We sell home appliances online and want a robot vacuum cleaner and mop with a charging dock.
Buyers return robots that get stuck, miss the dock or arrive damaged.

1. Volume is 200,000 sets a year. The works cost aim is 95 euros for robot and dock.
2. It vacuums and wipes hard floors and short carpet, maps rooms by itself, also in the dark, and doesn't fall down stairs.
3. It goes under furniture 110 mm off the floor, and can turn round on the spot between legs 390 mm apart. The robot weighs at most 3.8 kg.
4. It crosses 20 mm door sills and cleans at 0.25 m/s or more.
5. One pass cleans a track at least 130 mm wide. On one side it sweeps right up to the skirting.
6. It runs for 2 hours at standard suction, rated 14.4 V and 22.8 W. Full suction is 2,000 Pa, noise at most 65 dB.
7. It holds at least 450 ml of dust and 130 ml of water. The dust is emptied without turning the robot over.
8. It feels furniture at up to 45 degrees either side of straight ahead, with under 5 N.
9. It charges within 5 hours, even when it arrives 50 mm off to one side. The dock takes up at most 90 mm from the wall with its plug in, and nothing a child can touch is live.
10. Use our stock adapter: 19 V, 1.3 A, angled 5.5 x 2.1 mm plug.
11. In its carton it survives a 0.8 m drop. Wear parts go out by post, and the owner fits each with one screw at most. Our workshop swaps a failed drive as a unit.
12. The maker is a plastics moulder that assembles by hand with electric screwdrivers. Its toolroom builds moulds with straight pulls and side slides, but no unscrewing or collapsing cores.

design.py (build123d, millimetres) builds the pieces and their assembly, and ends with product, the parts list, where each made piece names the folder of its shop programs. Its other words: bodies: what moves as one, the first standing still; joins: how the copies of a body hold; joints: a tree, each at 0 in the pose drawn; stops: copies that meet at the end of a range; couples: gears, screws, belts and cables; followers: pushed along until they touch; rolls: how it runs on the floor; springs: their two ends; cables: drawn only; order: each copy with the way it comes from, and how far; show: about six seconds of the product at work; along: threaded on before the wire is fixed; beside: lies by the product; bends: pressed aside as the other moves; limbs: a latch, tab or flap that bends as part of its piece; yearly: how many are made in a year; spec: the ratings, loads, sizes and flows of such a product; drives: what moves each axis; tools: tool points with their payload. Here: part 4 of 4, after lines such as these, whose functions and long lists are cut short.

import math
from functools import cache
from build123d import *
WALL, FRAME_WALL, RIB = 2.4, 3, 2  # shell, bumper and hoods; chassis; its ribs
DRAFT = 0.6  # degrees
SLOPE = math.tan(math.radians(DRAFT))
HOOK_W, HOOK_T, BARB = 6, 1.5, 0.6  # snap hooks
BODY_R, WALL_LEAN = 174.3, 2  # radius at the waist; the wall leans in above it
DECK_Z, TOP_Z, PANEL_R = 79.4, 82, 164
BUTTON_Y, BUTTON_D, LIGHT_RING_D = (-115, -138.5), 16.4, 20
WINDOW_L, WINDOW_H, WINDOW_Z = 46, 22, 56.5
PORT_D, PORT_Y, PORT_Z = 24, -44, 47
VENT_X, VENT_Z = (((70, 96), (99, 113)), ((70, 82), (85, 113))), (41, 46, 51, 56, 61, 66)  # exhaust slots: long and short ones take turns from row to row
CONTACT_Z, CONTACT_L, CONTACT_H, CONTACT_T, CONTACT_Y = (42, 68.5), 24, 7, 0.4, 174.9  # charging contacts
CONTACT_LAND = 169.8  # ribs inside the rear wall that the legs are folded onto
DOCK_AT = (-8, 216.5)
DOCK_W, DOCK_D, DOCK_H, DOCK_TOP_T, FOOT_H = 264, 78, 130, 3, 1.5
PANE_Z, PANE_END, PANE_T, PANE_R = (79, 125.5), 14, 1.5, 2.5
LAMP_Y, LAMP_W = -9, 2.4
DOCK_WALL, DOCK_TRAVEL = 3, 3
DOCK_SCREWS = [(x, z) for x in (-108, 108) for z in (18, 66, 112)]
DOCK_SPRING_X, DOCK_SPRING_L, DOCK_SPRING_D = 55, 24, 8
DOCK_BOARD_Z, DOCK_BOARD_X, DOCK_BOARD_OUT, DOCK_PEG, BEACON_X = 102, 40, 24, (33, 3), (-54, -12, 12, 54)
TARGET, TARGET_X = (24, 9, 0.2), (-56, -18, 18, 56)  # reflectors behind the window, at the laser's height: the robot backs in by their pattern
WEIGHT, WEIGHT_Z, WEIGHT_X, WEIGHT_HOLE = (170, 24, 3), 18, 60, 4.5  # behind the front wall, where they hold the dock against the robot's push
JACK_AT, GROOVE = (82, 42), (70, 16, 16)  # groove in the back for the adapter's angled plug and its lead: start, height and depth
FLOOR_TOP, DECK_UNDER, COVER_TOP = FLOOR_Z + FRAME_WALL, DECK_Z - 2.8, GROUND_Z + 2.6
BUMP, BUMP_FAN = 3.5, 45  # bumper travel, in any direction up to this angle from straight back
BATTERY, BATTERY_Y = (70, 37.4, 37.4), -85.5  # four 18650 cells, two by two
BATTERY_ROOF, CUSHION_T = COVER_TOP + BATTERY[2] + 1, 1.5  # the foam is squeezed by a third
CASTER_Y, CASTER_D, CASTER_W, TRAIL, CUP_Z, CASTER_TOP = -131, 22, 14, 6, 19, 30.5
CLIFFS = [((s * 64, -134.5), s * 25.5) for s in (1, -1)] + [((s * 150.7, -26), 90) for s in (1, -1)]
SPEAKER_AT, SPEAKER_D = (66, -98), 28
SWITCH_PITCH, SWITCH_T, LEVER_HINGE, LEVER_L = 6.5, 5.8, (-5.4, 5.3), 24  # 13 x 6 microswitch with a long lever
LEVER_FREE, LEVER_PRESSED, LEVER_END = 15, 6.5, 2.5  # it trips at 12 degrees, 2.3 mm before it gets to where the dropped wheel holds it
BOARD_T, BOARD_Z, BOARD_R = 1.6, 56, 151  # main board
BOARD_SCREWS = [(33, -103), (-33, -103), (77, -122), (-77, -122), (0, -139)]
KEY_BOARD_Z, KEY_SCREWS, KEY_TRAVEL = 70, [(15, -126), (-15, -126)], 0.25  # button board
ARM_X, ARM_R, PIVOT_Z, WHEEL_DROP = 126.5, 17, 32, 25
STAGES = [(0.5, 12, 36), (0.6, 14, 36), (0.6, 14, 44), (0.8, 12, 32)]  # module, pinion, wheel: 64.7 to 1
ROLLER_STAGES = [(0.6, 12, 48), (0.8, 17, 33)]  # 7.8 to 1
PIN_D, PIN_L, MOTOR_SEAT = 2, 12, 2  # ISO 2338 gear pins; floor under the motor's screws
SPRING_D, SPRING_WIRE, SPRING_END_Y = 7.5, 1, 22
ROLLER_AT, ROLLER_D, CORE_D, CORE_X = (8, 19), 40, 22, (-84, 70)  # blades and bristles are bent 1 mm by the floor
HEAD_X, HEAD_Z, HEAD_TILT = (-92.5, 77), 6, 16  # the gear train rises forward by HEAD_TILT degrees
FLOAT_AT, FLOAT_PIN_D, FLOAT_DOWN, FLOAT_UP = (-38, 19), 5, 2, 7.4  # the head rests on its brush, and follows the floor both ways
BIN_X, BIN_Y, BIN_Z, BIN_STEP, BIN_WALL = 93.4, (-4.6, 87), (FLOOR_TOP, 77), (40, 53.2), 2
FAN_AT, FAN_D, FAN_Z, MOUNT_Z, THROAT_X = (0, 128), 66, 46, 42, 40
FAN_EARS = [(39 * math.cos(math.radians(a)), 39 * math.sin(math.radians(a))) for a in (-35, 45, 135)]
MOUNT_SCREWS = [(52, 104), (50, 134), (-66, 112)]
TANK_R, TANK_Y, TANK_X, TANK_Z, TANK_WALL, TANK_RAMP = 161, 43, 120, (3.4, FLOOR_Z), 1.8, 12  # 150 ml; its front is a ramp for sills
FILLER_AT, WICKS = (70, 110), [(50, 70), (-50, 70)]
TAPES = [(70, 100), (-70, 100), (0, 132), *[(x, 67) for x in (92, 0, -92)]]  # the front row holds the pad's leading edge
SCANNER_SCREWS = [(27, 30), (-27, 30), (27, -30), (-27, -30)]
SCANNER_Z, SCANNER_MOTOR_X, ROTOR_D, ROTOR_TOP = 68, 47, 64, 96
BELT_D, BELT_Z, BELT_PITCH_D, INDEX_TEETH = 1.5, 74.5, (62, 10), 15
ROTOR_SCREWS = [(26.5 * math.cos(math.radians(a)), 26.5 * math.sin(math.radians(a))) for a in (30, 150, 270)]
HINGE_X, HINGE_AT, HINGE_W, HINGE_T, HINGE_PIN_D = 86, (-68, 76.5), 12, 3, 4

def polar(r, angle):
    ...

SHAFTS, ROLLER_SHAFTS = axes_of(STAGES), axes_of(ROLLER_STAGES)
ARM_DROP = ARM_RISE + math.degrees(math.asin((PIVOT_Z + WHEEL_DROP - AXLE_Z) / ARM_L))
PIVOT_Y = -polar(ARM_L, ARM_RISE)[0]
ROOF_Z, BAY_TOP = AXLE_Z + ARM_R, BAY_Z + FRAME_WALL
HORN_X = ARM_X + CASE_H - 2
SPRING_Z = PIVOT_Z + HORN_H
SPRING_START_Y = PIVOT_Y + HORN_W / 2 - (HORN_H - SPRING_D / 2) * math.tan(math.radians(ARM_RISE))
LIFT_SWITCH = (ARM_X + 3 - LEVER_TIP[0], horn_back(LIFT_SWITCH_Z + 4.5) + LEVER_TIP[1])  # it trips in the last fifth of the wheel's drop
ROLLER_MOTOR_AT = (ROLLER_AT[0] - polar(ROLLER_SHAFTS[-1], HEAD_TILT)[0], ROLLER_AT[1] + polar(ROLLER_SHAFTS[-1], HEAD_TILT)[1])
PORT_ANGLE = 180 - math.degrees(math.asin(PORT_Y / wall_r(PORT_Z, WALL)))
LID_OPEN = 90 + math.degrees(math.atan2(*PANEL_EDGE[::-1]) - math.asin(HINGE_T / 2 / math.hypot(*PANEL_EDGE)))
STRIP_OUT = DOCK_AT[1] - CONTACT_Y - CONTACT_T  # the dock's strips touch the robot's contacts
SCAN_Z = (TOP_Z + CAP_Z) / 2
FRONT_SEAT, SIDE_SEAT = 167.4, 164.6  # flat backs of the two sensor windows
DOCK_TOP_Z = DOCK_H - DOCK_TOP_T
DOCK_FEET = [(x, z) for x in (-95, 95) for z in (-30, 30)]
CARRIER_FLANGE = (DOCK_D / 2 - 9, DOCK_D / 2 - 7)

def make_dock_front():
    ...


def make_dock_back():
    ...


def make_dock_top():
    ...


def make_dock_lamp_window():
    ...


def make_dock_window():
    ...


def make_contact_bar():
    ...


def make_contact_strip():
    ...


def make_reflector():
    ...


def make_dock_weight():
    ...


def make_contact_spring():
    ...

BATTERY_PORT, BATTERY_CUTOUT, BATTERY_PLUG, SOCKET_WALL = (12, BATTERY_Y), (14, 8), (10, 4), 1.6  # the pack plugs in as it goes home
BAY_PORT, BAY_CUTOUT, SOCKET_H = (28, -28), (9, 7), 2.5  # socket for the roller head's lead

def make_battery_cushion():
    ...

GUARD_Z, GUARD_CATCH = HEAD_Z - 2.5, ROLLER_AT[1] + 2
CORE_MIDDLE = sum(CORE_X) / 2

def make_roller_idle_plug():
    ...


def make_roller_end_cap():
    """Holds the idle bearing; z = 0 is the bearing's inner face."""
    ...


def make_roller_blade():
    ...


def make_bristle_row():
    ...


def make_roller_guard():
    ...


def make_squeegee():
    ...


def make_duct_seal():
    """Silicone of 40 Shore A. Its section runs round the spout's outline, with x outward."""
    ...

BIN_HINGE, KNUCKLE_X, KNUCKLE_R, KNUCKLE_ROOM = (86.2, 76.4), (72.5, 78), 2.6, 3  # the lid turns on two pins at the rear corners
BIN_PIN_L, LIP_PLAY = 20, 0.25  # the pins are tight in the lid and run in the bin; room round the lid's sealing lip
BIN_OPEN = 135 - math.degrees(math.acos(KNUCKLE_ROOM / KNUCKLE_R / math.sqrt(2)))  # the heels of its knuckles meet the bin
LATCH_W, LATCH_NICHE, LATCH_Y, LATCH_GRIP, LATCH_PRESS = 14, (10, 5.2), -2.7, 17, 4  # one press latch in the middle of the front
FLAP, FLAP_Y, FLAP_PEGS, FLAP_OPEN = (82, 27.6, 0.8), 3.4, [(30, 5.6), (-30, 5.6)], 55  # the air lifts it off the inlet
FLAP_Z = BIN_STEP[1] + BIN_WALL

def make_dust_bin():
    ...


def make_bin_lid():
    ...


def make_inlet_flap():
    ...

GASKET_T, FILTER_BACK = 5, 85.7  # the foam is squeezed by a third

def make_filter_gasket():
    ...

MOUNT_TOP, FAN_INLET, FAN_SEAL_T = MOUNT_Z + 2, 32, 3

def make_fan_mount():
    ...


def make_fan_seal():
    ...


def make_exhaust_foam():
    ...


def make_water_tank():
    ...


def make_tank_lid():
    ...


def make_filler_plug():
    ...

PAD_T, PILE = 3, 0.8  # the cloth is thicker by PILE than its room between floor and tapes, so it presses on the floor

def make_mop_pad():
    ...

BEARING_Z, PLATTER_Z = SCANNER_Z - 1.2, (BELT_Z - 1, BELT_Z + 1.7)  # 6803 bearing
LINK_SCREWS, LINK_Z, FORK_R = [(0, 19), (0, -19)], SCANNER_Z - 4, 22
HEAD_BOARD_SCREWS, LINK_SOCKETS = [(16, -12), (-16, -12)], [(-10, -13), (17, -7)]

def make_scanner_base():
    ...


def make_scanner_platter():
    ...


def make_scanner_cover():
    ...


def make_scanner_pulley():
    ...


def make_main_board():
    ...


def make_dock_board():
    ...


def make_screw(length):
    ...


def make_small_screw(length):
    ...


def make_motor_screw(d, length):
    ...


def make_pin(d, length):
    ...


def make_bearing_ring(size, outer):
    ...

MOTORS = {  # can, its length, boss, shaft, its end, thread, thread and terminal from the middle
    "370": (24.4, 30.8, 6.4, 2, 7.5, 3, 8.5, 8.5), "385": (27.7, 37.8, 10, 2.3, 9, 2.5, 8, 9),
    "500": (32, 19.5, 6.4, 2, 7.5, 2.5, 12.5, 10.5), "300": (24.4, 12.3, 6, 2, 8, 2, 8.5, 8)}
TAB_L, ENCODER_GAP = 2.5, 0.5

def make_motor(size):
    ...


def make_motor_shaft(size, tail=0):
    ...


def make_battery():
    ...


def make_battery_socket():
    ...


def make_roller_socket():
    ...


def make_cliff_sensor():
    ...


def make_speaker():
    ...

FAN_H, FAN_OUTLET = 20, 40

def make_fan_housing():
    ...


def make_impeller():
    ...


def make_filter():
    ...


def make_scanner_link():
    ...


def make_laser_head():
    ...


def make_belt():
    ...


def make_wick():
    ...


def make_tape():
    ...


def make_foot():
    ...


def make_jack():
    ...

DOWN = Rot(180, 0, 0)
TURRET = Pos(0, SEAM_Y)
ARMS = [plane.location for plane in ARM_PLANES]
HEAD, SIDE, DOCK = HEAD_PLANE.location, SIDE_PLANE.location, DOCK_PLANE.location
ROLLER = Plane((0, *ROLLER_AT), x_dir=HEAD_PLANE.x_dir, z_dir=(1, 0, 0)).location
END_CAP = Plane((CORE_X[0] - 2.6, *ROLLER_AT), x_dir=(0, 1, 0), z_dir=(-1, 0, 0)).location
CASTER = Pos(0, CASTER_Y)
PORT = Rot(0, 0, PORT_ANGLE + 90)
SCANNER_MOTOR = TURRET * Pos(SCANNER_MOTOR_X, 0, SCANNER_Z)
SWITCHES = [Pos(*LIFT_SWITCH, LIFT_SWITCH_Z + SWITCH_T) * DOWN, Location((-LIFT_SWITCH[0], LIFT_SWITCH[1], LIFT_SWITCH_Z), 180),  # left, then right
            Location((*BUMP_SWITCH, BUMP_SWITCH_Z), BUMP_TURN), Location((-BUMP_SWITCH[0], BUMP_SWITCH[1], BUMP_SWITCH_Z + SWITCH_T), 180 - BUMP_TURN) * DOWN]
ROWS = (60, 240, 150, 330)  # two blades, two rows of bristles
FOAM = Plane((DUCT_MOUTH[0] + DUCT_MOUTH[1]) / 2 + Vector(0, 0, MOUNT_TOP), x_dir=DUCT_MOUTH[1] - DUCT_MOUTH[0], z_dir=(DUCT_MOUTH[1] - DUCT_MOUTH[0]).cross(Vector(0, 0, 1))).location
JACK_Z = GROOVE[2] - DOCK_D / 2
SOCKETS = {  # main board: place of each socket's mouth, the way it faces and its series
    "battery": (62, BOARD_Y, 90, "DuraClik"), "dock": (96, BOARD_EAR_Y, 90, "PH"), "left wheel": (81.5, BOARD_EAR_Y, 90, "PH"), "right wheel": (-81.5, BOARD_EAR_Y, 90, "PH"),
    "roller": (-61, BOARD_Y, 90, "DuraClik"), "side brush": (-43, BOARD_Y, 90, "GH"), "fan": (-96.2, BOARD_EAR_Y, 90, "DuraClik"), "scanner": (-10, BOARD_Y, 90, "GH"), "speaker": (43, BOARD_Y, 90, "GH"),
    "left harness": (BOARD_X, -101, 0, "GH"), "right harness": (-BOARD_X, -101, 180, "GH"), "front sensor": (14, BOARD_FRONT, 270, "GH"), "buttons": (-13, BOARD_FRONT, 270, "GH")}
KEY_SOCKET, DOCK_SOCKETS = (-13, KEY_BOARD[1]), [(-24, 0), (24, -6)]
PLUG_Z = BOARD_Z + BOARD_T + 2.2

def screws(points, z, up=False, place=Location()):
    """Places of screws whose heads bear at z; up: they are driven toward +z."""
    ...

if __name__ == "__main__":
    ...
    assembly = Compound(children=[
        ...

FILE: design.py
        ROLLER * Pos(0, 0, CORE_X[0]) * DOWN * make_roller_idle_plug(),  # Roller idle plug-1
        *[ROLLER * Rot(0, 0, a) * make_roller_blade() for a in ROWS[:2]],  # Roller blade
        *[ROLLER * Rot(0, 0, a) * make_bristle_row() for a in ROWS[2:]],  # Bristle row
        END_CAP * make_roller_end_cap(),  # Roller end cap-1
        END_CAP * make_bearing_ring("684", True),  # Idle bearing-1
        END_CAP * make_bearing_ring("684", False),  # Idle bearing ring-1
        Location() * make_roller_guard(),  # Roller guard-1
        Pos(CORE_MIDDLE, ROLLER_AT[0] + 17.5, GUARD_Z) * make_squeegee(),  # Squeegee-1
        Location() * make_duct_seal(),  # Duct seal-1
        # bin and fan
        Location() * make_dust_bin(),  # Dust bin-1
        Location() * make_bin_lid(),  # Bin lid-1
        *[Plane((s * BIN_X, *BIN_HINGE), z_dir=(-s, 0, 0)).location * make_pin(PIN_D, BIN_PIN_L) for s in (1, -1)],  # Bin hinge pin
        Pos(0, 0, FLAP_Z) * make_inlet_flap(),  # Inlet flap-1
        Location() * make_filter(),  # Filter-1
        Pos(0, FILTER_BACK, BIN_Z[1]) * Rot(90 - DRAFT, 0, 0) * Pos(0, -BIN_Z[1], -GASKET_T) * make_filter_gasket(),  # Filter gasket-1
        Location() * make_fan_mount(),  # Fan mount-1
        *[place * make_screw(9.5) for place in screws(MOUNT_SCREWS, MOUNT_TOP) + screws(FAN_EARS, FAN_Z + 10, place=Pos(*FAN_AT))],  # Fan screw
        Pos(*FAN_AT, MOUNT_TOP) * make_fan_seal(),  # Fan seal-1
        Pos(*FAN_AT, FAN_Z) * make_fan_housing(),  # Fan-1
        Pos(*FAN_AT, FAN_Z) * make_impeller(),  # Impeller-1
        FOAM * make_exhaust_foam(),  # Exhaust foam-1
        # laser unit
        TURRET * make_scanner_base(),  # Scanner base-1
        *[place * make_screw(9.5) for place in screws(SCANNER_SCREWS, SCANNER_Z + 2, place=TURRET)],  # Scanner screw
        TURRET * Pos(0, 0, BEARING_Z) * make_bearing_ring("6803", True),  # Scanner bearing-1
        TURRET * Pos(0, 0, BEARING_Z) * make_bearing_ring("6803", False),  # Scanner bearing ring-1
        TURRET * make_scanner_platter(),  # Scanner platter-1
        TURRET * make_laser_head(),  # Laser head-1
        TURRET * make_scanner_cover(),  # Scanner cover-1
        *[place * make_small_screw(6.5) for place in screws(HEAD_BOARD_SCREWS, PLATTER_Z[1] + 4.2, place=TURRET) + screws(ROTOR_SCREWS, PLATTER_Z[1] + 11, place=TURRET)],  # Rotor screw
        TURRET * make_scanner_link(),  # Scanner link-1
        *[place * make_small_screw(6.5) for place in screws(LINK_SCREWS, LINK_Z - 1.2, True, TURRET)],  # Link screw
        SCANNER_MOTOR * make_motor("300"),  # Scanner motor-1
        SCANNER_MOTOR * make_motor_shaft("300"),  # Scanner motor shaft-1
        *[place * make_motor_screw(2, 4) for place in screws([(0, 8.5), (0, -8.5)], 2, place=SCANNER_MOTOR)],  # Scanner motor screw
        TURRET * Pos(SCANNER_MOTOR_X, 0, BELT_Z) * make_scanner_pulley(),  # Scanner pulley-1
        TURRET * Pos(0, 0, BELT_Z) * make_belt(),  # Belt-1

        # electrics
        Pos(0, 0, BOARD_Z) * make_main_board(),  # Main board-1
        *[place * make_screw(8) for place in screws(BOARD_SCREWS, BOARD_Z + BOARD_T)],  # Board screw
        Pos(0, BATTERY_Y, COVER_TOP) * make_battery(),  # Battery-1
        Pos(0, BATTERY_Y, BATTERY_ROOF - CUSHION_T) * make_battery_cushion(),  # Battery cushion-1
        Pos(*BATTERY_PORT, BATTERY_ROOF + FRAME_WALL) * make_battery_socket(),  # Battery socket-1
        Pos(*BAY_PORT, BAY_TOP) * make_roller_socket(),  # Roller socket-1
        *[Location((*at, 0), angle) * make_cliff_sensor() for at, angle in CLIFFS],  # Cliff sensor
        Pos(*SPEAKER_AT, FLOOR_TOP + 1) * make_speaker(),  # Speaker-1
        # mop
        Location() * make_water_tank(),  # Water tank-1
        Location() * make_tank_lid(),  # Tank lid-1
        Pos(*FILLER_AT, TANK_Z[1] - TANK_WALL) * make_filler_plug(),  # Filler plug-1
        *[Pos(x, y, PAD_T) * make_wick() for x, y in WICKS],  # Wick
        *[Pos(x, y, PAD_T) * make_tape() for x, y in TAPES],  # Hook-and-loop tape
        Location() * make_mop_pad(),  # Mop pad-1
        # dock
        DOCK * make_dock_front(),  # Dock front-1
        DOCK * make_dock_back(),  # Dock back-1
        *[place * make_screw(9.5) for place in screws(DOCK_SCREWS, DOCK_D / 2 - 17, True, DOCK)],  # Dock screw
        DOCK * make_dock_window(),  # Dock window-1
        *[DOCK * Pos(x, SCAN_Z, DOCK_D / 2 - PANE_T - TARGET[2] - 0.1) * make_reflector() for x in TARGET_X],  # Reflector
        Pos(*DOCK_AT) * make_dock_top(),  # Dock top-1
        Pos(DOCK_AT[0], DOCK_AT[1] + LAMP_Y, DOCK_TOP_Z) * make_dock_lamp_window(),  # Dock lamp window-1
        *[DOCK * Pos(0, z) * make_contact_bar() for z in CONTACT_Z],  # Contact bar
        *[DOCK * Pos(0, z, STRIP_OUT) * make_contact_strip() for z in CONTACT_Z],  # Contact strip
        *[DOCK * Pos(s * DOCK_SPRING_X, z, CARRIER_FLANGE[0] - DOCK_SPRING_L) * make_contact_spring() for z in CONTACT_Z for s in (1, -1)],  # Contact spring
        DOCK * Pos(0, DOCK_BOARD_Z, DOCK_BOARD_OUT - BOARD_T) * make_dock_board(),  # Dock board-1
        *[place * make_screw(8) for place in screws([(DOCK_BOARD_X, DOCK_BOARD_Z), (-DOCK_BOARD_X, DOCK_BOARD_Z)], DOCK_BOARD_OUT - BOARD_T, True, DOCK)],  # Dock board screw
        *[DOCK * Pos(0, WEIGHT_Z, DOCK_D / 2 - DOCK_WALL - k * WEIGHT[2]) * make_dock_weight() for k in (1, 2)],  # Dock weight
        DOCK * Pos(*JACK_AT, JACK_Z) * DOWN * make_jack(),  # Power socket-1
        *[Pos(DOCK_AT[0] + x, DOCK_AT[1] + y, FOOT_H + abs(y) * SLOPE) * Rot(math.copysign(DRAFT, y), 0, 0) * make_foot() for x, y in DOCK_FEET],  # Dock foot
    ])


# ---- The product
WHITE, BLACK, SMOKED, GREY, NATURAL = "#f1f1f1 plastic", "#1c1c1e plastic", "#060607 plastic", "#9a9da1 plastic", "#e9e4d4 plastic"
POM, UP, UNDER = "acetal (POM)", [0, 0, 1], [0, 0, -1]
SUCTION_MOTOR = "brushless suction motor with centrifugal fan, 14.4 V 30 W, 2000 Pa, PWM input and speed output"
POWER, SIGNAL = ("red", "black"), ("blue", "white")
SIDES = [("left", "Left", 1, 1), ("right", "Right", 2, -1)]


def made(material, finish, *names, **more):
    return {name: {"folder": name.lower().replace(" ", "_"), "material": material, "finish": finish, **more} for name in names}


def bought(what, *names, **more):
    return {name: {"bought": what, **more} for name in names}


def motor_unit(name, size, what, grams):
    *_, thread, pitch, _ = MOTORS[size]
    holes = [{"male": False, "d": thread, "pitch": {2: 0.4, 2.5: 0.45, 3: 0.5}[thread], "from": [0, y, 0], "to": [0, y, -4]} for y in (pitch, -pitch)]
    return bought(what, name, material="steel", finish="zinc steel", grams=grams, threads=holes) | bought(what, f"{name} shaft", material="steel", finish="steel")


def copies(name, first, last=None):
    """The copies 1 to first of a piece, or first to last."""
    return [f"{name}-{k}" for k in (range(first, last + 1) if last else range(1, first + 1))]


def put(what, way=None, travel=30, **more):
    return {"put": [what] if isinstance(what, str) else what, **({"from": list(way), "travel": travel} if way else {}), **more}


def group(name, way, travel, *steps):
    return [{"group": name, "steps": list(steps)}, put(f"@{name}", way, travel)]


def point(place, x=0, y=0, z=0):
    return list((place * Pos(x, y, z)).position)


def hinge(name, on, at, axis, **more):
    return {"name": name, "type": "hinge", "on": on, "moves": name, "at": list(at), "axis": list(axis), **more}


def slide(name, on, at, axis, travel, **more):
    return {"name": name, "type": "slide", "on": on, "moves": name, "at": list(at), "axis": list(axis), "range": [0, travel], **more}


def train(joints, wheels, stages):
    """Couples of a gear train; joints and copies run from the motor to the output."""
    return [{"follows": joints[k], "drive": joints[k + 1], "ratio": -wheel / pinion, "between": wheels[k:k + 2]} for k, (_, pinion, wheel) in enumerate(stages)]


def wheel_train(side):
    return [f"{side} {name}" for name in ("rotor", "first gear", "second gear", "third gear", "wheel")]


SIDE_TRAIN, ROLLER_TRAIN = ["side rotor", "side first gear", "side second gear", "side brush"], ["roller rotor", "roller gear", "roller"]
LEVERS = ["left lift lever", "right lift lever", "left bump lever", "right bump lever"]


def wheel_steps(side, name, k, s):
    out, inward = (s, 0, 0), (-s, 0, 0)
    arm = group(f"{side} wheel drive", UP, 60,
                put(f"{name} wheel arm-1"), put([f"Axle bearing-{k}", f"Axle bearing ring-{k}"], inward), put([f"Wheel motor-{k}", f"Wheel motor shaft-{k}"], inward, 50),
                put(copies("Wheel motor screw", 2 * k - 1, 2 * k), out), put(f"Motor pinion-{k}", out), put(copies("Gear pin", 3 * k - 2, 3 * k), out),
                put([f"First gear-{k}", f"Third gear-{k}"], out), put([f"Second gear-{k}", f"Axle gear-{k}"], out, 40), put(f"Arm cover-{k}", out), put(copies("Arm screw", 4 * k - 3, 4 * k), out),
                *group(f"{side} wheel", inward, 50, put(f"Wheel hub-{k}"), put(f"Tyre-{k}", in_place="poured")), put(f"Wheel screw-{k}", inward),  # the tyre is injected round the hub
                put(f"Encoder board-{k}", inward), put(f"Encoder magnet-{k}", inward))
    return [*group(f"{side} wheel module", UNDER, 90, put(f"{name} wheel frame-1"), *arm, put(f"{name} wheel hood-1", UP, 70), put(copies("Hood screw", 2 * k - 1, 2 * k), UP, 60),
                   put([f"Microswitch-{k}", f"Switch lever-{k}"], UP), put(copies("Switch screw", 2 * k - 1, 2 * k), UP), put(f"Suspension spring-{k}", UP)),
            put(copies("Module screw", 3 * k - 2, 3 * k), UNDER, 40)]


def cable(d, finish, *stations):
    """stations: a point on the frame, or (body, point); the cable runs smoothly through them."""
    bodies, points = zip(*[s if isinstance(s[0], str) else ("frame", s) for s in stations])
    run = [(Vector(b) - Vector(a)).normalized() for a, b in zip(points, points[1:])]
    ways = [run[0], *[(a + b).normalized() for a, b in zip(run, run[1:])], run[-1]]
    return {"d": d, "finish": f"{finish} plastic", "through": [[body, list(p), [round(v, 3) for v in way]] for body, p, way in zip(bodies, points, ways)]}


def lead(d, colours, *stations, terminals=None, pitch=None):
    """Two cores of diameter d side by side along the stations; they part to the terminals at the start, and to the pins' pitch in the plug."""
    path = cable(d, colours[0], *stations)["through"]
    across, cores = Vector(0.01, 0.02, 1).cross(Vector(path[-1][2])), ([], [])
    for k, (body, at, way) in enumerate(path[::-1]):
        across = (across - Vector(way) * across.dot(Vector(way))).normalized()
        for core, side in zip(cores, (1, -1)):
            core.insert(0, (body, [round(v, 2) for v in Vector(at) + across * side * (pitch if pitch and k < 2 else d) / 2]))
    if terminals:
        ends = min(terminals, terminals[::-1], key=lambda pair: math.dist(pair[0], cores[0][1][1]) + math.dist(pair[1], cores[1][1][1]))
        for core, end in zip(cores, ends):
            core[0] = (core[0][0], end)
    return [cable(d, colour, *core) for colour, core in zip(colours, cores)]


def terminals_of(place, size):
    _, length, *_, tab = MOTORS[size]
    return [point(place, s * tab, 0, -length - TAB_L) for s in (1, -1)]


def plug(name, along=0):
    """The last two stations of a lead: before its socket, and in it."""
    x, y, angle, _ = SOCKETS[name]
    (dx, dy), (ax, ay) = polar(1, angle), polar(along, angle + 90)
    return [(x + ax + 3 * dx, y + ay + 3 * dy, PLUG_Z), (x + ax - 3 * dx, y + ay - 3 * dy, PLUG_Z)]


def harness(side, s):
    flip = lambda *points: [(s * x, y, z) for x, y, z in points]
    name, cliff_top = f"{side} harness", FLOOR_TOP + 8
    return [
        # the leads of the wheel and its switch lie in a loop, so the module drops out far enough to unplug them
        *lead(1.2, POWER, (f"{side} arm", (s * 93.6, PIVOT_Y, PIVOT_Z + 9)), (f"{side} arm", (s * 88, PIVOT_Y - 1, PIVOT_Z + 9.5)), *flip((76, -60, 40), (64, -57, 38), (57, -62, 40), (63, -68, 44), (76, -68, 48), (82, -74.5, 55.5)),
              *plug(f"{side} wheel", -3), pitch=2),
        *lead(0.8, SIGNAL, *flip((*CLIFFS[2][0], cliff_top), (150.7, -26, 48), (148, -36, 60), (145, -62, 62), (134, -84, 62), (116, -99, 60)), *plug(name, s * 1.5)),
        *lead(0.8, SIGNAL, *flip((*CLIFFS[0][0], cliff_top), (65, -134.5, 30), (76, -130.5, 37), (98, -116, 42), (110.5, -107.5, 50), (112.5, -104.5, 57.5)), *plug(name, s * -3)),
        *lead(0.8, SIGNAL, *flip(point(SWITCHES[2], -5.08, -5, SWITCH_T / 2), (47.5, -129, 41.5), (52, -126.5, 42), (62, -128.5, 43), (80, -130, 45), (102, -115, 47), (112, -108, 52), (112, -103.5, 58.5)), *plug(name, s * -1)),
        *lead(0.8, SIGNAL, *flip(point(SWITCHES[0], 0, -5, SWITCH_T / 2), (LIFT_SWITCH[0], -31.6, 63), (LIFT_SWITCH[0], -35, 67.5), (111, -52, 66), (112, -70, 59), (118, -74, 58), (123, -68, 58), (123, -58, 59), (119, -55, 62), (116, -62, 64), (114, -80, 62), (114, -94, 59.5)),
              *plug(name, s * 4))]


def in_dock(x, y, z):
    return point(DOCK, x, y, z)


DOCK_COPIES = ["Dock front-1", "Dock back-1", *copies("Dock screw", 6), "Dock window-1", "Dock top-1", "Dock lamp window-1", "Dock board-1", *copies("Dock board screw", 2),
               *copies("Reflector", 4), *copies("Dock weight", 2), "Power socket-1", *copies("Dock foot", 4), *copies("Contact spring", 4)]
BARS = ["lower contact", "upper contact"]
FRONTWARD, REARWARD, LEFTWARD, RIGHTWARD = [0, -1, 0], [0, 1, 0], [1, 0, 0], [-1, 0, 0]
PORT_IN = [*polar(-1, PORT_ANGLE), 0]

product = {
    "name": "Robot vacuum cleaner and mop with charging dock",
    "yearly": 200000,
    "pieces": {
        **made("ABS", WHITE, "Top shell", "Front panel", "Lid", "Bumper", "Bumper strip", "Button", "Bin lid", "Dock front", "Dock back", "Dock top", "Contact bar"),
        **made("PC-ABS", WHITE, "Chassis", "Bottom cover", "Battery door", "Turret cap"),
        **made("PC-ABS", BLACK, "Left wheel frame", "Right wheel frame"),
        **made("ABS", "#b4766c paint", "Rim trim"),
        **made("ABS", GREY, "Wheel hub", "Roller housing", "Roller guard", "Water tank", "Tank lid"),
        **made("PA6-GF30", BLACK, "Left wheel arm", "Right wheel arm", "Arm cover", "Roller gear case", "Roller gear cover", "Side gear case", "Side gear cover"),
        **made("ABS", BLACK, "Scanner base", "Scanner platter", "Scanner cover"),
        **made("PBT-GF30", BLACK, "Fan mount", "Left wheel hood", "Right wheel hood"),
        **made("ABS", "#e2522b plastic", "Roller core", "Roller drive plug", "Roller idle plug"),
        **made("PC", SMOKED, "Front window", "Side window", "Dock window", "Dock lamp window"),
        **made("PC", "#4a4d52 plastic", "Light ring"),
        **made("PC", "clear", "Dust bin"),
        **made(POM, NATURAL, "Lid hinge", "Motor pinion", "First gear", "Second gear", "Third gear", "Axle gear", "Side brush gear", "Roller pinion", "Roller gear", "Roller drive gear", "Roller end cap", "Scanner pulley"),
        **made("PA6", WHITE, "Caster fork"),
        **made("PA6", BLACK, "Caster wheel"),
        **made("TPE", "black rubber", "Tyre"),
        **made("TPU", "#e6e6e6 plastic", "Side brush"),
        **made("TPE", "#e2522b rubber", "Roller blade"),
        **made("rubber EPDM", "grey rubber", "Squeegee", "Inlet flap"),
        **made("silicone", "grey rubber", "Duct seal", "Filler plug"),
        **made("foam", "dark grey foam", "Filter gasket", "Fan seal", "Exhaust foam", "Battery cushion"),
        **made("felt", "white felt", "Wick"),
        **made("fabric", "grey fabric", "Mop pad"),
        **made("phosphor bronze", "nickel", "Charging contact", "Contact strip", set=True),
        **made("stainless spring steel 301", "stainless steel", "Bumper spring", flexible=True),
        **made("spring steel", "steel", "Suspension spring", "Contact spring"),
        **made("cold-heading steel C10C", "nickel", "Caster stem"),
        **made("galvanised steel DX51D", "zinc steel", "Dock weight"),
        **made("FR4", "green", "Main board", "Button board", "Encoder board", "Dock board"),
        **bought("TAPPING 2.9x9.5", "Cover screw", "Shell screw", "Panel screw", "Cap screw", "Side gear screw", "Fan screw", "Scanner screw", "Dock screw"),
        **bought("TAPPING 2.9x13", "Module screw"),
        **bought("TAPPING 2.9x8", "Button board screw", "Spring screw", "Board screw", "Dock board screw"),
        **bought("TAPPING 2.2x6.5", "Strip screw", "Side brush screw", "Rotor screw", "Link screw"),
        **bought("TAPPING 2.2x9.5", "Hinge screw", "Arm screw", "Wheel screw", "Head screw", "Hood screw", "Side cover screw"),
        **bought("TAPPING 2x10", "Switch screw"),
        **bought("ISO7045 M3x5", "Wheel motor screw"), **bought("ISO7045 M2.5x5", "Brush motor screw"), **bought("ISO7045 M2x4", "Scanner motor screw"),  # with a locking patch
        **bought("ISO2338 2x12", "Gear pin"), **bought("ISO2338 3x20", "Caster axle"),
        **bought("half-knurled hinge pin 2 x 20", "Bin hinge pin", material="stainless steel 304", finish="stainless steel", grams=0.5),
        **bought("BEARING 686", "Axle bearing", "Axle bearing ring"), **bought("BEARING 688", "Drive bearing", "Drive bearing ring"),
        **bought("BEARING 684", "Idle bearing", "Idle bearing ring"), **bought("BEARING 6803", "Scanner bearing", "Scanner bearing ring"),
        **motor_unit("Wheel motor", "370", "brushed DC motor 370 with knurled shaft and rear shaft, 12 V, 5600 rpm, stall 0.02 N m at 1.2 A", 51),
        **motor_unit("Roller motor", "385", "brushed DC motor 385 with knurled shaft, 12 V, 9500 rpm, stall 0.05 N m at 4.3 A", 75),
        **motor_unit("Side motor", "500", "brushed DC motor 500 with knurled shaft, 12 V, 5600 rpm, stall 0.012 N m at 0.7 A", 45),
        **motor_unit("Scanner motor", "300", "brushed DC motor 300, 6 V, 5000 rpm, stall 0.0032 N m at 0.32 A", 22),
        **bought(SUCTION_MOTOR, "Fan", material="pbt", finish=BLACK, grams=135),
        **bought(SUCTION_MOTOR, "Impeller", material="pbt", finish=GREY, grams=25),
        **bought("lithium-ion battery pack 14.4 V 3200 mAh, four 18650 cells with protection board, thermistor, blade plug and pull ribbon", "Battery", material="lithium cells", finish="#e2622b plastic", grams=215),
        **bought("snap-in blade connector, five poles, keyed, 7 A", "Battery socket", material="pa6", finish=BLACK, grams=1.2),
        **bought("snap-in wire-to-wire connector, two poles, keyed, 5 A", "Roller socket", material="pa6", finish=WHITE, grams=0.7),
        **bought("plastic-bonded eight-pole encoder magnet 12 x 2 x 2.5", "Encoder magnet", material="ferrite", finish="black", grams=1.2),
        **bought("miniature snap switch with long leaf lever, 12.8 x 5.8, 30 V 0.1 A", "Microswitch", material="pbt", finish=BLACK, grams=0.5),
        **bought("miniature snap switch with long leaf lever, 12.8 x 5.8, 30 V 0.1 A", "Switch lever", material="stainless steel 301", finish="stainless steel", grams=0.1),
        **bought("SMD key switch 6 x 6, 5 high, 1.6 N", "Key switch", material="pa6", finish=BLACK, grams=0.25),
        **bought("SMD key switch 6 x 6, 5 high, 1.6 N", "Key plunger", material="pom", finish=GREY, grams=0.03),
        **bought("infrared reflective cliff sensor 3.3 V", "Cliff sensor", material="pc", finish=SMOKED, grams=2),
        **bought("infrared obstacle sensor with docking receivers 3.3 V", "Front sensor", material="pc", finish=SMOKED, grams=6),
        **bought("position-sensitive infrared wall sensor 3.3 V", "Wall sensor", material="pc", finish=SMOKED, grams=4),
        **bought("laser triangulation head, class 1, with inductive supply and optical data link", "Laser head", material="pc", finish=BLACK, grams=28),
        **bought("inductive and optical link module 5 V with index fork and two sockets", "Scanner link", material="FR4", finish="green", grams=12),
        **bought("round drive belt 1.5 mm, endless, 210 long", "Belt", material="polyurethane", finish="orange", grams=0.5, flexible=True),
        **bought("mylar voice loudspeaker 28 mm, 8 ohm, 1 W", "Speaker", material="steel", finish="zinc steel", grams=6),
        **bought("pleated EPA 12 filter cartridge 131 x 55 x 9 with mesh pre-filter, in a plastic frame with two spring catches", "Filter", material="paper", finish="white", grams=22),
        **bought("nylon bristle tuft 44 long", "Bristle tuft", material="nylon bristles", finish="#cfcfcf plastic", grams=0.4, flexible=True),
        **bought("nylon strip brush 3 x 9 with crimped back, 153 long", "Bristle row", material="nylon bristles", finish=BLACK, grams=3, flexible=True),
        **bought("hook-and-loop tape 40 x 20, both halves", "Hook-and-loop tape", material="fabric", finish="white", grams=0.4),
        **bought("FOOT 12x1.5", "Dock foot"),
        **bought("self-adhesive retroreflective tape 24 x 9", "Reflector", material="pet", finish="white", grams=0.05),
        **bought("snap-in DC socket for a 5.5 x 2.1 plug, 24 V 2.5 A", "Power socket", material="pa6", finish=BLACK, grams=1.5),
    },
    "bodies": {
        "frame": ["Chassis-1"],
        "bumper": ["Bumper-1", "Bumper strip-1", *copies("Strip screw", 8), "Rim trim-2", "Front window-1", "Front sensor-1", "Side window-1", "Wall sensor-1"],
        "lid": ["Lid-1", *copies("Lid hinge", 2), *copies("Hinge screw", 6)],
        "bin": ["Dust bin-1", "Inlet flap-1", "Filter-1", "Filter gasket-1"], "bin lid": ["Bin lid-1", *copies("Bin hinge pin", 2)],
        "home button": ["Button-1", "Key plunger-1"], "power button": ["Button-2", "Key plunger-2"],
        **{name: [f"Switch lever-{k + 1}"] for k, name in enumerate(LEVERS)},
        **{f"{side} arm": [f"{name} wheel arm-1", f"Arm cover-{k}", *copies("Arm screw", 4 * k - 3, 4 * k), f"Wheel motor-{k}", *copies("Wheel motor screw", 2 * k - 1, 2 * k),
                           f"Encoder board-{k}", *copies("Gear pin", 3 * k - 2, 3 * k), f"Axle bearing-{k}"] for side, name, k, _ in SIDES},
        **{body: [f"{name}-{k}" for name in names] for side, _, k, _ in SIDES for body, names in zip(wheel_train(side), (
            ("Wheel motor shaft", "Motor pinion", "Encoder magnet"), ("First gear",), ("Second gear",), ("Third gear",), ("Axle gear", "Axle bearing ring", "Wheel hub", "Tyre", "Wheel screw")))},
        "caster": ["Caster fork-1", "Caster stem-1", "Caster axle-1"], "caster wheel": ["Caster wheel-1"],
        "side rotor": ["Side motor shaft-1", "Motor pinion-3"], "side first gear": ["First gear-3"], "side second gear": ["Second gear-3"],
        "side brush": ["Side brush gear-1", "Side brush-1", *copies("Bristle tuft", 3), "Side brush screw-1"],
        "head": ["Roller housing-1", "Roller gear case-1", "Roller gear cover-1", *copies("Head screw", 5), "Roller motor-1", *copies("Brush motor screw", 3, 4), "Gear pin-9",
                 "Drive bearing-1", "Roller end cap-1", "Idle bearing-1", "Roller guard-1", "Squeegee-1"],
        "roller rotor": ["Roller motor shaft-1", "Roller pinion-1"], "roller gear": ["Roller gear-1"],
        "roller": ["Roller drive gear-1", "Drive bearing ring-1", "Roller core-1", "Roller drive plug-1", "Roller idle plug-1", *copies("Roller blade", 2), *copies("Bristle row", 2), "Idle bearing ring-1"],
        "scanner": ["Scanner platter-1", "Scanner bearing ring-1", "Laser head-1", "Scanner cover-1", *copies("Rotor screw", 5)],
        "scanner rotor": ["Scanner motor shaft-1", "Scanner pulley-1"],
        "fan": ["Impeller-1"],
        **{name: [f"Contact bar-{k + 1}", f"Contact strip-{k + 1}"] for k, name in enumerate(BARS)},
    },
    "joins": [
        ["Front panel-1", "Top shell-1", "snap"], ["Rim trim-1", "Top shell-1", "glue"], ["Rim trim-2", "Bumper-1", "glue"],
        *[[name, "Top shell-1", "stake"] for name in copies("Charging contact", 2)], *[[name, "Button board-1", "solder"] for name in copies("Key switch", 2)],
        ["Front window-1", "Bumper-1", "weld"], ["Side window-1", "Bumper-1", "weld"], ["Front sensor-1", "Front window-1", "glue"], ["Wall sensor-1", "Side window-1", "glue"],
        *[[name, "Chassis-1", "snap"] for name in (*copies("Cliff sensor", 4), "Battery socket-1", "Roller socket-1", "Duct seal-1")], ["Speaker-1", "Chassis-1", "glue"], ["Battery cushion-1", "Chassis-1", "glue"],
        *[join for _, name, k, _ in SIDES for join in (
            [f"Axle bearing-{k}", f"{name} wheel arm-1", "press"], [f"Axle bearing ring-{k}", f"Axle gear-{k}", "press"],
            [f"Motor pinion-{k}", f"Wheel motor shaft-{k}", "press"], [f"Encoder magnet-{k}", f"Wheel motor shaft-{k}", "press"], [f"Encoder board-{k}", f"Wheel motor-{k}", "solder"],
            [f"Tyre-{k}", f"Wheel hub-{k}", "overmould"], *[[pin, f"{name} wheel arm-1", "press"] for pin in copies("Gear pin", 3 * k - 2, 3 * k)],
            [f"Contact strip-{k}", f"Contact bar-{k}", "stake"])],
        ["Caster stem-1", "Caster fork-1", "press"], ["Caster axle-1", "Caster fork-1", "snap"],
        ["Motor pinion-3", "Side motor shaft-1", "press"], *[[pin, "Side gear case-1", "press"] for pin in copies("Gear pin", 7, 8)], *[["Side brush-1", tuft, "overmould"] for tuft in copies("Bristle tuft", 3)],
        ["Roller pinion-1", "Roller motor shaft-1", "press"], ["Gear pin-9", "Roller gear case-1", "press"], ["Drive bearing-1", "Roller gear case-1", "press"], ["Drive bearing ring-1", "Roller drive gear-1", "press"],
        *[[name, "Roller core-1", "glue"] for name in ("Roller drive plug-1", "Roller idle plug-1", *copies("Bristle row", 2))], *[[name, "Roller core-1", "overmould"] for name in copies("Roller blade", 2)],
        ["Idle bearing-1", "Roller end cap-1", "press"], ["Idle bearing ring-1", "Roller idle plug-1", "press"], ["Roller guard-1", "Roller housing-1", "snap"], ["Squeegee-1", "Roller guard-1", "glue"],
        *[[name, "Bin lid-1", "press"] for name in copies("Bin hinge pin", 2)], ["Inlet flap-1", "Dust bin-1", "glue"], ["Filter-1", "Dust bin-1", "snap"],
        ["Filter gasket-1", "Filter-1", "glue"], ["Exhaust foam-1", "Fan mount-1", "glue"], ["Fan seal-1", "Fan mount-1", "glue"],
        ["Scanner bearing-1", "Scanner base-1", "press"], ["Scanner bearing ring-1", "Scanner platter-1", "press"], ["Scanner pulley-1", "Scanner motor shaft-1", "press"],
        # the tank slides off to the rear when its two thumb pads are pressed; it is airtight, so its wicks pass water out and air in only while the pad is wiped dry; it has no valve and no sensor
        ["Water tank-1", "Chassis-1", "snap"], ["Tank lid-1", "Water tank-1", "weld"], ["Filler plug-1", "Tank lid-1", "press"], *[[name, "Water tank-1", "press"] for name in copies("Wick", 2)],
        *[join for tape in copies("Hook-and-loop tape", len(TAPES)) for join in ([tape, "Water tank-1", "glue"], [tape, "Mop pad-1", "sew"])],  # a tape's two halves part, to wash the pad
        ["Dock window-1", "Dock front-1", "snap"], ["Dock top-1", "Dock front-1", "snap"], ["Dock top-1", "Dock back-1", "snap"], ["Dock lamp window-1", "Dock top-1", "glue"],
        *[[name, "Dock front-1", "glue"] for name in copies("Reflector", 4)], ["Dock weight-1", "Dock front-1", "glue"], ["Dock weight-2", "Dock weight-1", "glue"], ["Power socket-1", "Dock back-1", "snap"],
        *[[name, "Dock back-1", "press"] for name in copies("Contact spring", 4)],
        *[[f"Dock foot-{k + 1}", "Dock back-1" if y > 0 else "Dock front-1", "glue"] for k, (_, y) in enumerate(DOCK_FEET)],
    ],
    "joints": [
        *[hinge(f"{side} arm", "frame", point(arm), LEFTWARD, range=[-ARM_DROP, 0], lifted=True) for (side, *_), arm in zip(SIDES, ARMS)],
        *[hinge(name, f"{side} arm", point(arm, x), LEFTWARD) for (side, *_), arm in zip(SIDES, ARMS) for name, x in zip(wheel_train(side), SHAFTS)],
        hinge("caster", "frame", point(CASTER, z=CASTER_TOP), UP), hinge("caster wheel", "caster", point(CASTER, 0, TRAIL, CASTER_D / 2), LEFTWARD),
        *[hinge(name, "frame", point(SIDE, x), UP) for name, x in zip(SIDE_TRAIN, SHAFTS)],
        hinge("head", "frame", (0, *FLOAT_AT), LEFTWARD, range=[-FLOAT_DOWN, FLOAT_UP], lifted=True, holds_by="load"),  # its own weight, 1.6 N at the roller, keeps the brush on the floor
        *[hinge(name, "head", point(HEAD, x), LEFTWARD) for name, x in zip(ROLLER_TRAIN, ROLLER_SHAFTS)],
        hinge("scanner", "frame", point(TURRET, z=BEARING_Z), UP), hinge("scanner rotor", "frame", point(SCANNER_MOTOR), UP), hinge("fan", "frame", (*FAN_AT, FAN_Z + FAN_H), UP),
        slide("bumper", "frame", (0, -BODY_R, WINDOW_Z), REARWARD, BUMP),  # struck at one side it runs aslant in its windows and trips only that side's switch; the joint is the straight blow
        hinge("lid", "frame", (0, *HINGE_AT), LEFTWARD, range=[0, LID_OPEN], holds_by="hand"),
        slide("bin", "frame", (0, 60, BIN_Z[0]), UP, 70, after={"lid": LID_OPEN}, comes_out=True, holds_by="hand"),  # its weight and the gasket's friction hold it
        hinge("bin lid", "bin", (0, *BIN_HINGE), RIGHTWARD, range=[0, BIN_OPEN], after={"lid": LID_OPEN, "bin": 70, "bin latch": LATCH_PRESS}, holds_by="hand"),
        *[slide(name, "frame", (0, y, TOP_Z), UNDER, KEY_TRAVEL, holds_by=[f"Key switch-{k + 1}", f"Key plunger-{k + 1}"]) for k, (name, y) in enumerate(zip(("home button", "power button"), BUTTON_Y))],
        *[hinge(name, "frame", point(place, *LEVER_HINGE, SWITCH_T / 2), Plane(place).z_dir, range=[LEVER_END - LEVER_FREE, 0]) for name, place in zip(LEVERS, SWITCHES)],
        *[slide(name, "frame", in_dock(0, z, STRIP_OUT), REARWARD, DOCK_TRAVEL) for name, z in zip(BARS, CONTACT_Z)],
    ],
    "limbs": [
        {"name": "bin latch", "of": "Bin lid-1", "box": [[-LATCH_NICHE[0], BIN_Y[0], BIN_Z[1] - LATCH_GRIP - 4], [LATCH_NICHE[0], LATCH_Y + 3, BIN_Z[1] - 0.5]], "at": [0, LATCH_Y + HOOK_T / 2, BIN_Z[1] - 0.5], "axis": LEFTWARD, "range": [0, LATCH_PRESS]},
        {"name": "inlet flap", "of": "Inlet flap-1", "box": [[-FLAP[0], FLAP_Y + 4.6, -1], [FLAP[0], FLAP_Y + FLAP[1] + 1, 2]], "at": [0, FLAP_Y + 4.6, FLAP_Z + FLAP[2] / 2], "axis": LEFTWARD, "range": [0, FLAP_OPEN]},
    ],
    "stops": [
        *[{"joint": f"{side} arm", "at": at, "between": [f"{name} wheel arm-1", f"{name} wheel hood-1"]} for side, name, *_ in SIDES for at in (0, -ARM_DROP)],
        {"joint": "head", "at": -FLOAT_DOWN, "between": ["Roller housing-1", "Bottom cover-1"]}, {"joint": "head", "at": FLOAT_UP, "between": ["Roller housing-1", "Chassis-1"]},
        *[{"joint": "bumper", "at": at, "between": ["Bumper-1", "Top shell-1"]} for at in (0, BUMP)],
        {"joint": "bin", "at": 0, "between": ["Dust bin-1", "Chassis-1"]}, {"joint": "lid", "at": 0, "between": ["Lid-1", "Top shell-1"]}, {"joint": "lid", "at": LID_OPEN, "between": ["Lid hinge-1", "Front panel-1"]},
        *[{"joint": "bin lid", "at": at, "between": ["Bin lid-1", "Dust bin-1"]} for at in (0, BIN_OPEN)],
        *[{"joint": name, "at": at, "between": [f"Contact bar-{k + 1}", other]} for k, name in enumerate(BARS) for at, other in ((0, "Dock front-1"), (DOCK_TRAVEL, "Dock back-1"))],
    ],
    "couples": [
        *[couple for side, _, k, _ in SIDES for couple in train(wheel_train(side), [f"{name}-{k}" for name in ("Motor pinion", "First gear", "Second gear", "Third gear", "Axle gear")], STAGES)],
        *train(SIDE_TRAIN, ["Motor pinion-3", "First gear-3", "Second gear-3", "Side brush gear-1"], STAGES[:3]),
        *train(ROLLER_TRAIN, ["Roller pinion-1", "Roller gear-1", "Roller drive gear-1"], ROLLER_STAGES),
        {"follows": "scanner rotor", "drive": "scanner", "between": ["Scanner pulley-1", "Scanner platter-1"], "belt": "Belt-1"},
    ],
    "followers": [{"joint": name, "between": [f"Switch lever-{k + 1}", other], "toward": 1} for k, (name, other) in enumerate(zip(LEVERS, ("Left wheel arm-1", "Right wheel arm-1", "Bumper-1", "Bumper-1")))],
    "drives": [
        *[{"joint": f"{side} wheel", "by": [f"Wheel motor-{k}", f"Wheel motor shaft-{k}"], "rated": 0.15, "peak": 0.57, "speed": 490} for side, _, k, _ in SIDES],
        {"joint": "roller", "by": ["Roller motor-1", "Roller motor shaft-1"], "rated": 0.05, "peak": 0.15, "speed": 6600},
        {"joint": "side brush", "by": ["Side motor-1", "Side motor shaft-1"], "rated": 0.03, "peak": 0.15, "speed": 1200},
        {"joint": "scanner", "by": ["Scanner motor-1", "Scanner motor shaft-1"], "rated": 0.003, "peak": 0.012, "speed": 1800},
        {"joint": "fan", "by": ["Fan-1", "Impeller-1"], "rated": 0.01, "peak": 0.015, "speed": 108000},
    ],
    "tools": [{"on": "Water tank-1", "at": [0, 92, 8], "payload_kg": 0.15}, {"on": "Dust bin-1", "at": [0, 58, 40], "payload_kg": 0.1}],
    "rolls": {"along": FRONTWARD, "wheels": [["left wheel", "Tyre-1"], ["right wheel", "Tyre-2"], ["caster wheel", "Caster wheel-1"]]},
    "beside": [*DOCK_COPIES, *copies("Contact bar", 2), *copies("Contact strip", 2)],
    "bends": [["Bumper spring-1", "Bumper-1"], ["Duct seal-1", "Roller housing-1"], ["Duct seal-1", "Dust bin-1"], ["Filter gasket-1", "Bin lid-1"]],
    "springs": [
        *[{"copy": f"Suspension spring-{k}", "from": [f"{side} arm", [s * HORN_X, SPRING_START_Y, SPRING_Z]], "to": ["frame", [s * HORN_X, SPRING_END_Y, SPRING_Z]]} for side, _, k, s in SIDES],
        *[{"copy": f"Contact spring-{2 * k + i + 1}", "from": ["frame", in_dock(s * DOCK_SPRING_X, z, CARRIER_FLANGE[0] - DOCK_SPRING_L)], "to": [name, in_dock(s * DOCK_SPRING_X, z, CARRIER_FLANGE[0])]}
          for k, (name, z) in enumerate(zip(BARS, CONTACT_Z)) for i, s in enumerate((1, -1))],
    ],
    # Rails: dock 19 V 1.3 A from its adapter. The dock's strips carry only a 2 mA probe until its board finds the robot's 4k7 signature; a short or an overload cuts them off again.
    # A constant-current, constant-voltage charger on the main board (1 A, 16.8 V, with the pack's thermistor) works without the processor, and wakes a pack that has cut off.
    # Battery 14.4 V, 5 A fused, behind a main switch that the power key or the dock closes and the processor holds; off, the board takes under 30 uA.
    # 5 V 2 A from the step-down converter, fed by battery or dock (navigation computer with Wi-Fi, loudspeaker; switched: laser unit and its motor); 3.3 V 0.5 A (motion processor, gyroscope, sensors, encoders).
    # Each brushed drive has an H-bridge that limits its current: wheels 0.8 A, with the Hall encoder in the same five-core lead; roller 2 A and side brush 0.5 A, whose currents the
    # processor reads, to stop a jammed brush. Scanner motor: a low-side switch with a flywheel diode. Fan: battery, PWM and speed in a four-core lead; its plug and the roller's bear 3 A.
    # The left and right harness each bring two cliff sensors, a bumper switch and a lift switch to the processor, the right one also the wall sensor. Either button stops all drives;
    # so do the lift switches. The front sensor slows the robot before it touches, and the wheels speed up at 1 m/s2 at most, under half of what would lift the nose.
    # The battery and the roller head plug into sockets in the chassis, the laser unit at its link, which passes the lead on to its motor. The leads of the buttons
    # and the laser unit lie in loops, and are plugged in while the shell is held over the chassis. The front sensor's lies in a loop that leaves the bumper free.
    "cables": [
        *harness("left", 1), *harness("right", -1),
        *lead(1.6, POWER, (*BATTERY_PORT, BATTERY_ROOF + FRAME_WALL + SOCKET_H), (14, -83, 58.8), (21, -77, 58.2), (33, -75.5, 57.5), (52, -82, 58), (61, -89, 59.5), *plug("battery"), pitch=6),
        *lead(1.3, POWER, ("head", (36.7, *ROLLER_MOTOR_AT)), ("head", (31, -28.5, 31)), (*BAY_PORT, 41), (*BAY_PORT, BAY_TOP + 1), terminals=terminals_of(HEAD, "385")),
        *lead(1.3, POWER, (*BAY_PORT, BAY_TOP + SOCKET_H), (27, -30, 56.6), (21, -36, 56.2), (-30, -58, 56), (-57, -80, 57), *plug("roller"), pitch=2),
        *lead(1, POWER, point(SIDE, 0, 0, -22), (-52, -91, 54.8), (-46, -87.5, 55), (-43, -89, 58), *plug("side brush"), terminals=terminals_of(SIDE, "500")),
        *lead(1.3, POWER, (-13, 128, 70), (-22, 126, 71), (-42, 113, 74.5), (-80, 99, 74.5), (-96, 95.5, 74.5), (-99.7, 82, 72), (-99.7, 20, 68), (-99.7, -40, 63), (-97, -70, 61), *plug("fan", -2), pitch=2),
        cable(1.4, "red", (10.4, CONTACT_LAND - CONTACT_T, CONTACT_Z[1]), (11.5, 166.5, 68.5), (17, 162.5, 68.5), (60, 128, 68), (94.5, 99, 68), (99.9, 88, 68), (99.7, 70, 68), (99.7, 20, 67), (99.7, -40, 63), (98, -70, 61), *plug("dock", -1)),
        cable(1.4, "black", (10.4, CONTACT_LAND - CONTACT_T, CONTACT_Z[0]), (10.6, 166.6, 45), (12, 166, 54), (19, 162, 64), (60, 128, 65), (94.5, 99, 65), (99.9, 88, 65), (99.7, 70, 65), (99.7, 20, 64), (99.7, -40, 60.5), (96, -70, 60), *plug("dock", 1)),
        *lead(1, SIGNAL, point(TURRET, *LINK_SOCKETS[0], LINK_Z - 4.2), (-11, -66.5, 57.4), (-18, -65, 58.4), (-40, -48, 58.8), (-58, -35, 58), (-67, -42, 58), (-61, -53, 58.8), (-37, -68, 59.2), (-20, -76, 57), (-12, -90, 58.5), *plug("scanner")),
        *lead(0.8, POWER, point(SCANNER_MOTOR, 0, 0, -14.8), (44, -58, 52.9), (34, -58, 53.6), (23, -59, 55), (18, -60, 57.5), point(TURRET, *LINK_SOCKETS[1], LINK_Z - 4.2), terminals=terminals_of(SCANNER_MOTOR, "300")),
        *lead(0.8, POWER, (SPEAKER_AT[0], SPEAKER_AT[1] + 9, FLOOR_TOP + 4.2), (64, -88, 30), (48, -86, 50), (43.5, -88, 57.5), *plug("speaker")),
        *lead(0.8, SIGNAL, ("bumper", (-10, -FRONT_SEAT + 8, WINDOW_Z - 3)), ("bumper", (-9, -155, WINDOW_Z - 4)), (-4, -150, 48), (8, -148, 42), (22, -149, 42), (31, -152, 49), (29, -155, 57), (22, -155, PLUG_Z), (16, -151, PLUG_Z),
              *plug("front sensor")),
        *lead(0.8, SIGNAL, ("bumper", point(PORT, 0, -162, PORT_Z + 6.5)), ("bumper", point(PORT, 0, -161, PORT_Z + 11)), (-148, -60, 65), (-134, -86, 64.5), (-117, -100, 61), *plug("right harness", -0.2)),
        *lead(0.8, SIGNAL, (KEY_SOCKET[0], KEY_SOCKET[1] + 3, KEY_BOARD_Z + 2), (-14, -150, 71), (-22, -151, 70), (-31, -141, 69), (-44, -135, 69), (-52, -121, 69), (-66, -111, 69), (-73, -118, 68.5), (-66, -125, 67.5),
              (-52, -130, 66), (-40, -141, 65), (-25, -150, 63), (-15, -151, 60.5), *plug("buttons")),
        *lead(1.2, POWER, in_dock(*JACK_AT, JACK_Z + 12), in_dock(JACK_AT[0] - 1, JACK_AT[1] + 2, -6), in_dock(74, 58, -4), in_dock(68, 84, -4), in_dock(20, 99, 0), in_dock(-21, 102, 10), in_dock(DOCK_SOCKETS[0][0], DOCK_BOARD_Z, DOCK_BOARD_OUT - BOARD_T)),

        *[cable(1.4, colour, in_dock(x, DOCK_BOARD_Z + DOCK_SOCKETS[1][1], DOCK_BOARD_OUT - BOARD_T), in_dock(x + 2, 95, 14), in_dock(66, 86, 9 - 4 * k), in_dock(83.8, z + 10, 12 - 5 * k), (name, in_dock(82.4, z, 20)), (name, in_dock(82.4, z, CARRIER_FLANGE[0] - CONTACT_T)))
          for k, (name, z, x, colour) in enumerate(zip(BARS[::-1], CONTACT_Z[::-1], (25, 23), ("red", "black")))],
    ],
    "order": [
        put("Chassis-1"), put(copies("Cliff sensor", 4), UP, 70), put("Speaker-1", UP, 70), *[put([f"Microswitch-{k}", f"Switch lever-{k}"], UP, 50) for k in (3, 4)], put(copies("Switch screw", 5, 8), UP, 50),
        put("Bumper spring-1", UP, 60), put(copies("Spring screw", 2), UP, 60),
        put("Caster fork-1", UNDER, 40), put("Caster stem-1", UP, 60), *group("caster wheel", UNDER, 40, put("Caster wheel-1"), put("Caster axle-1", LEFTWARD, 40)),
        *group("side drive", UP, 80, put("Side gear case-1"), put(["Side motor-1", "Side motor shaft-1"], UP), put(copies("Brush motor screw", 2), UNDER), put("Motor pinion-3", UNDER),
               put(copies("Gear pin", 7, 8), UNDER), put(["First gear-3", "Side brush gear-1"], UNDER), put("Second gear-3", UNDER), put("Side gear cover-1", UNDER), put(copies("Side cover screw", 4), UNDER)),
        put(copies("Side gear screw", 3), UP, 60),
        *[step for side in SIDES for step in wheel_steps(*side)],
        put("Fan mount-1", UP, 50), put(copies("Fan screw", 3), UP, 50), put("Fan seal-1", UP, 40), put(["Fan-1", "Impeller-1"], UP, 40), put(copies("Fan screw", 4, 6), UP, 40), put("Exhaust foam-1", UP, 40),
        put("Duct seal-1", UP, 40), put("Battery socket-1", UP), put("Roller socket-1", UP), put("Main board-1", UP), put(copies("Board screw", 5), UP),
        *group("bin", UP, 90, put("Dust bin-1"), put("Inlet flap-1", UP), *group("filter", UP, 60, put("Filter-1"), put("Filter gasket-1", REARWARD)), put("Bin lid-1", UP),
               put("Bin hinge pin-1", LEFTWARD), put("Bin hinge pin-2", RIGHTWARD)),
        *group("bumper", UP, 70, put("Bumper-1"), put("Front window-1", REARWARD), put("Front sensor-1", REARWARD), put("Side window-1", PORT_IN), put("Wall sensor-1", PORT_IN), put("Rim trim-2", UP)),
        *group("shell", UP, 70, put("Top shell-1"), put(copies("Charging contact", 2), REARWARD), put("Rim trim-1", UP),
               *group("buttons", UNDER, 60, put("Button board-1"), *[put([f"Key switch-{k}", f"Key plunger-{k}"], UP) for k in (1, 2)]), put(copies("Button board screw", 2), UNDER, 60),
               *group("laser unit", UP, 50, put("Scanner base-1"), put(["Scanner bearing-1", "Scanner bearing ring-1"], UP), put(["Scanner motor-1", "Scanner motor shaft-1"], UNDER),
                      put(copies("Scanner motor screw", 2), UP), put("Scanner pulley-1", UP), put("Scanner platter-1", UP),
                      put("Belt-1", in_place="wound"),  # it is endless, and stretched over the platter
                      put("Laser head-1", UP), put(copies("Rotor screw", 2), UP), put("Scanner cover-1", UP), put(copies("Rotor screw", 3, 5), UP), put("Scanner link-1", UNDER), put(copies("Link screw", 2), UNDER)),
               put(copies("Scanner screw", 4), UP, 50), put("Turret cap-1", UP), put(copies("Cap screw", 5), UP, 40), put(copies("Button", 2), UP), put("Light ring-1", UP),
               put(copies("Lid hinge", 2), UP, 40), put("Front panel-1", UP), put(copies("Panel screw", 4), UP), put("Lid-1", UP), put(copies("Hinge screw", 6), UNDER, 50)),
        put(copies("Shell screw", 12), UNDER, 90),
        put("Bumper strip-1", UNDER), put(copies("Strip screw", 8), UNDER),
        *group("head", UNDER, 60, put("Roller gear case-1"), put(["Drive bearing-1", "Drive bearing ring-1"], RIGHTWARD), put("Gear pin-9", LEFTWARD), put("Roller gear-1", LEFTWARD), put("Roller drive gear-1", LEFTWARD, 40),
               *group("roller", RIGHTWARD, 60, put("Roller core-1"), put(copies("Roller blade", 2), in_place="poured"),  # the blades are injected onto the core
                      *[put(name, Plane(ROLLER * Rot(0, 0, a)).y_dir) for name, a in zip(copies("Bristle row", 2), ROWS[2:])], put("Roller drive plug-1", LEFTWARD), put("Roller idle plug-1", RIGHTWARD),
                      *group("end cap", RIGHTWARD, 30, put("Roller end cap-1"), put(["Idle bearing-1", "Idle bearing ring-1"], LEFTWARD))),
               put("Roller housing-1", UP, 60), put(copies("Head screw", 4, 5), LEFTWARD), put(["Roller motor-1", "Roller motor shaft-1"], path=[[-12, 0, 0], [0, -40, 0]]), put(copies("Brush motor screw", 3, 4), LEFTWARD),
               put("Roller pinion-1", LEFTWARD), put("Roller gear cover-1", LEFTWARD), put(copies("Head screw", 3), LEFTWARD), *group("guard", UNDER, 30, put("Roller guard-1"), put("Squeegee-1", UNDER))),
        put("Battery cushion-1", UNDER, 60), put("Battery-1", UNDER, 60), put("Battery door-1", UNDER), put("Cover screw-9", UNDER), put("Bottom cover-1", UNDER), put(copies("Cover screw", 8), UNDER),
        *group("side brush", UNDER, 30, put(copies("Bristle tuft", 3)), put("Side brush-1", in_place="poured")), put("Side brush screw-1", UNDER),  # the brush is injected round the tufts
        *group("mop", REARWARD, 140, put("Water tank-1"), put(copies("Wick", 2), UNDER), put("Tank lid-1", UP), put("Filler plug-1", UP), put(copies("Hook-and-loop tape", len(TAPES)), UNDER), put("Mop pad-1", UNDER)),
        *group("dock", REARWARD, 60, put("Dock front-1"), put(copies("Reflector", 4), FRONTWARD), put("Dock window-1", FRONTWARD, 40), put("Dock weight-1", REARWARD, 50), put("Dock weight-2", REARWARD, 50),
               put("Dock board-1", REARWARD, 40), put(copies("Dock board screw", 2), REARWARD, 40),
               *[step for k in (1, 2) for step in group(f"contact {k}", REARWARD, 60, put(f"Contact bar-{k}"), put(f"Contact strip-{k}", FRONTWARD))],
               *group("dock back", REARWARD, 60, put("Dock back-1"), put("Power socket-1", REARWARD), put(copies("Contact spring", 4), FRONTWARD)),
               put(copies("Dock screw", 6), REARWARD, 90), put(copies("Dock foot", 4), UNDER)),
        put("Dock top-1", UP), put("Dock lamp window-1", UP),
    ],
    "show": [
        {"move": {"scanner": 720, "fan": 1440, "inlet flap": FLAP_OPEN}, "light": True, "seconds": 1, "steady": True},
        {"move": {"roll": 350, "scanner": 2160, "fan": 5760, "roller": 2160, "side brush": 1440, "head": 4}, "seconds": 2.5, "steady": True},
        {"move": {"bumper": BUMP, "head": 0, "scanner": 2340}, "seconds": 0.4}, {"move": {"bumper": 0, "roll": 250, "scanner": 2880}, "seconds": 0.8},
        {"move": {"lid": LID_OPEN, "inlet flap": 0}, "seconds": 0.9}, {"move": {"bin": 70}, "seconds": 0.7}, {"move": {"bin latch": LATCH_PRESS}, "seconds": 0.2}, {"move": {"bin lid": 70}, "seconds": 0.5},
    ],
    "spec": {
        "size": [350, None, DOCK_H], "grams": 3450,  # the robot without its dock
        # at standard suction: fan 10 W, roller 5.5, wheels 2.5, side brush 0.8, laser unit 1.2, computers and sensors 2.8; at 2000 Pa the fan takes 30 W, and a charge lasts an hour
        "volts": 14.4, "watts": 22.8, "run_hours": 2,
        "flows": [{"of": "air", "bar": 0.02, "in": [0, ROLLER_AT[0] + 14, HEAD_Z + 1], "out": [-90, 143, VENT_Z[3]], "open": {"inlet flap": FLAP_OPEN}}],  # roller mouth, bin, filter, fan, exhaust slots
    },
}
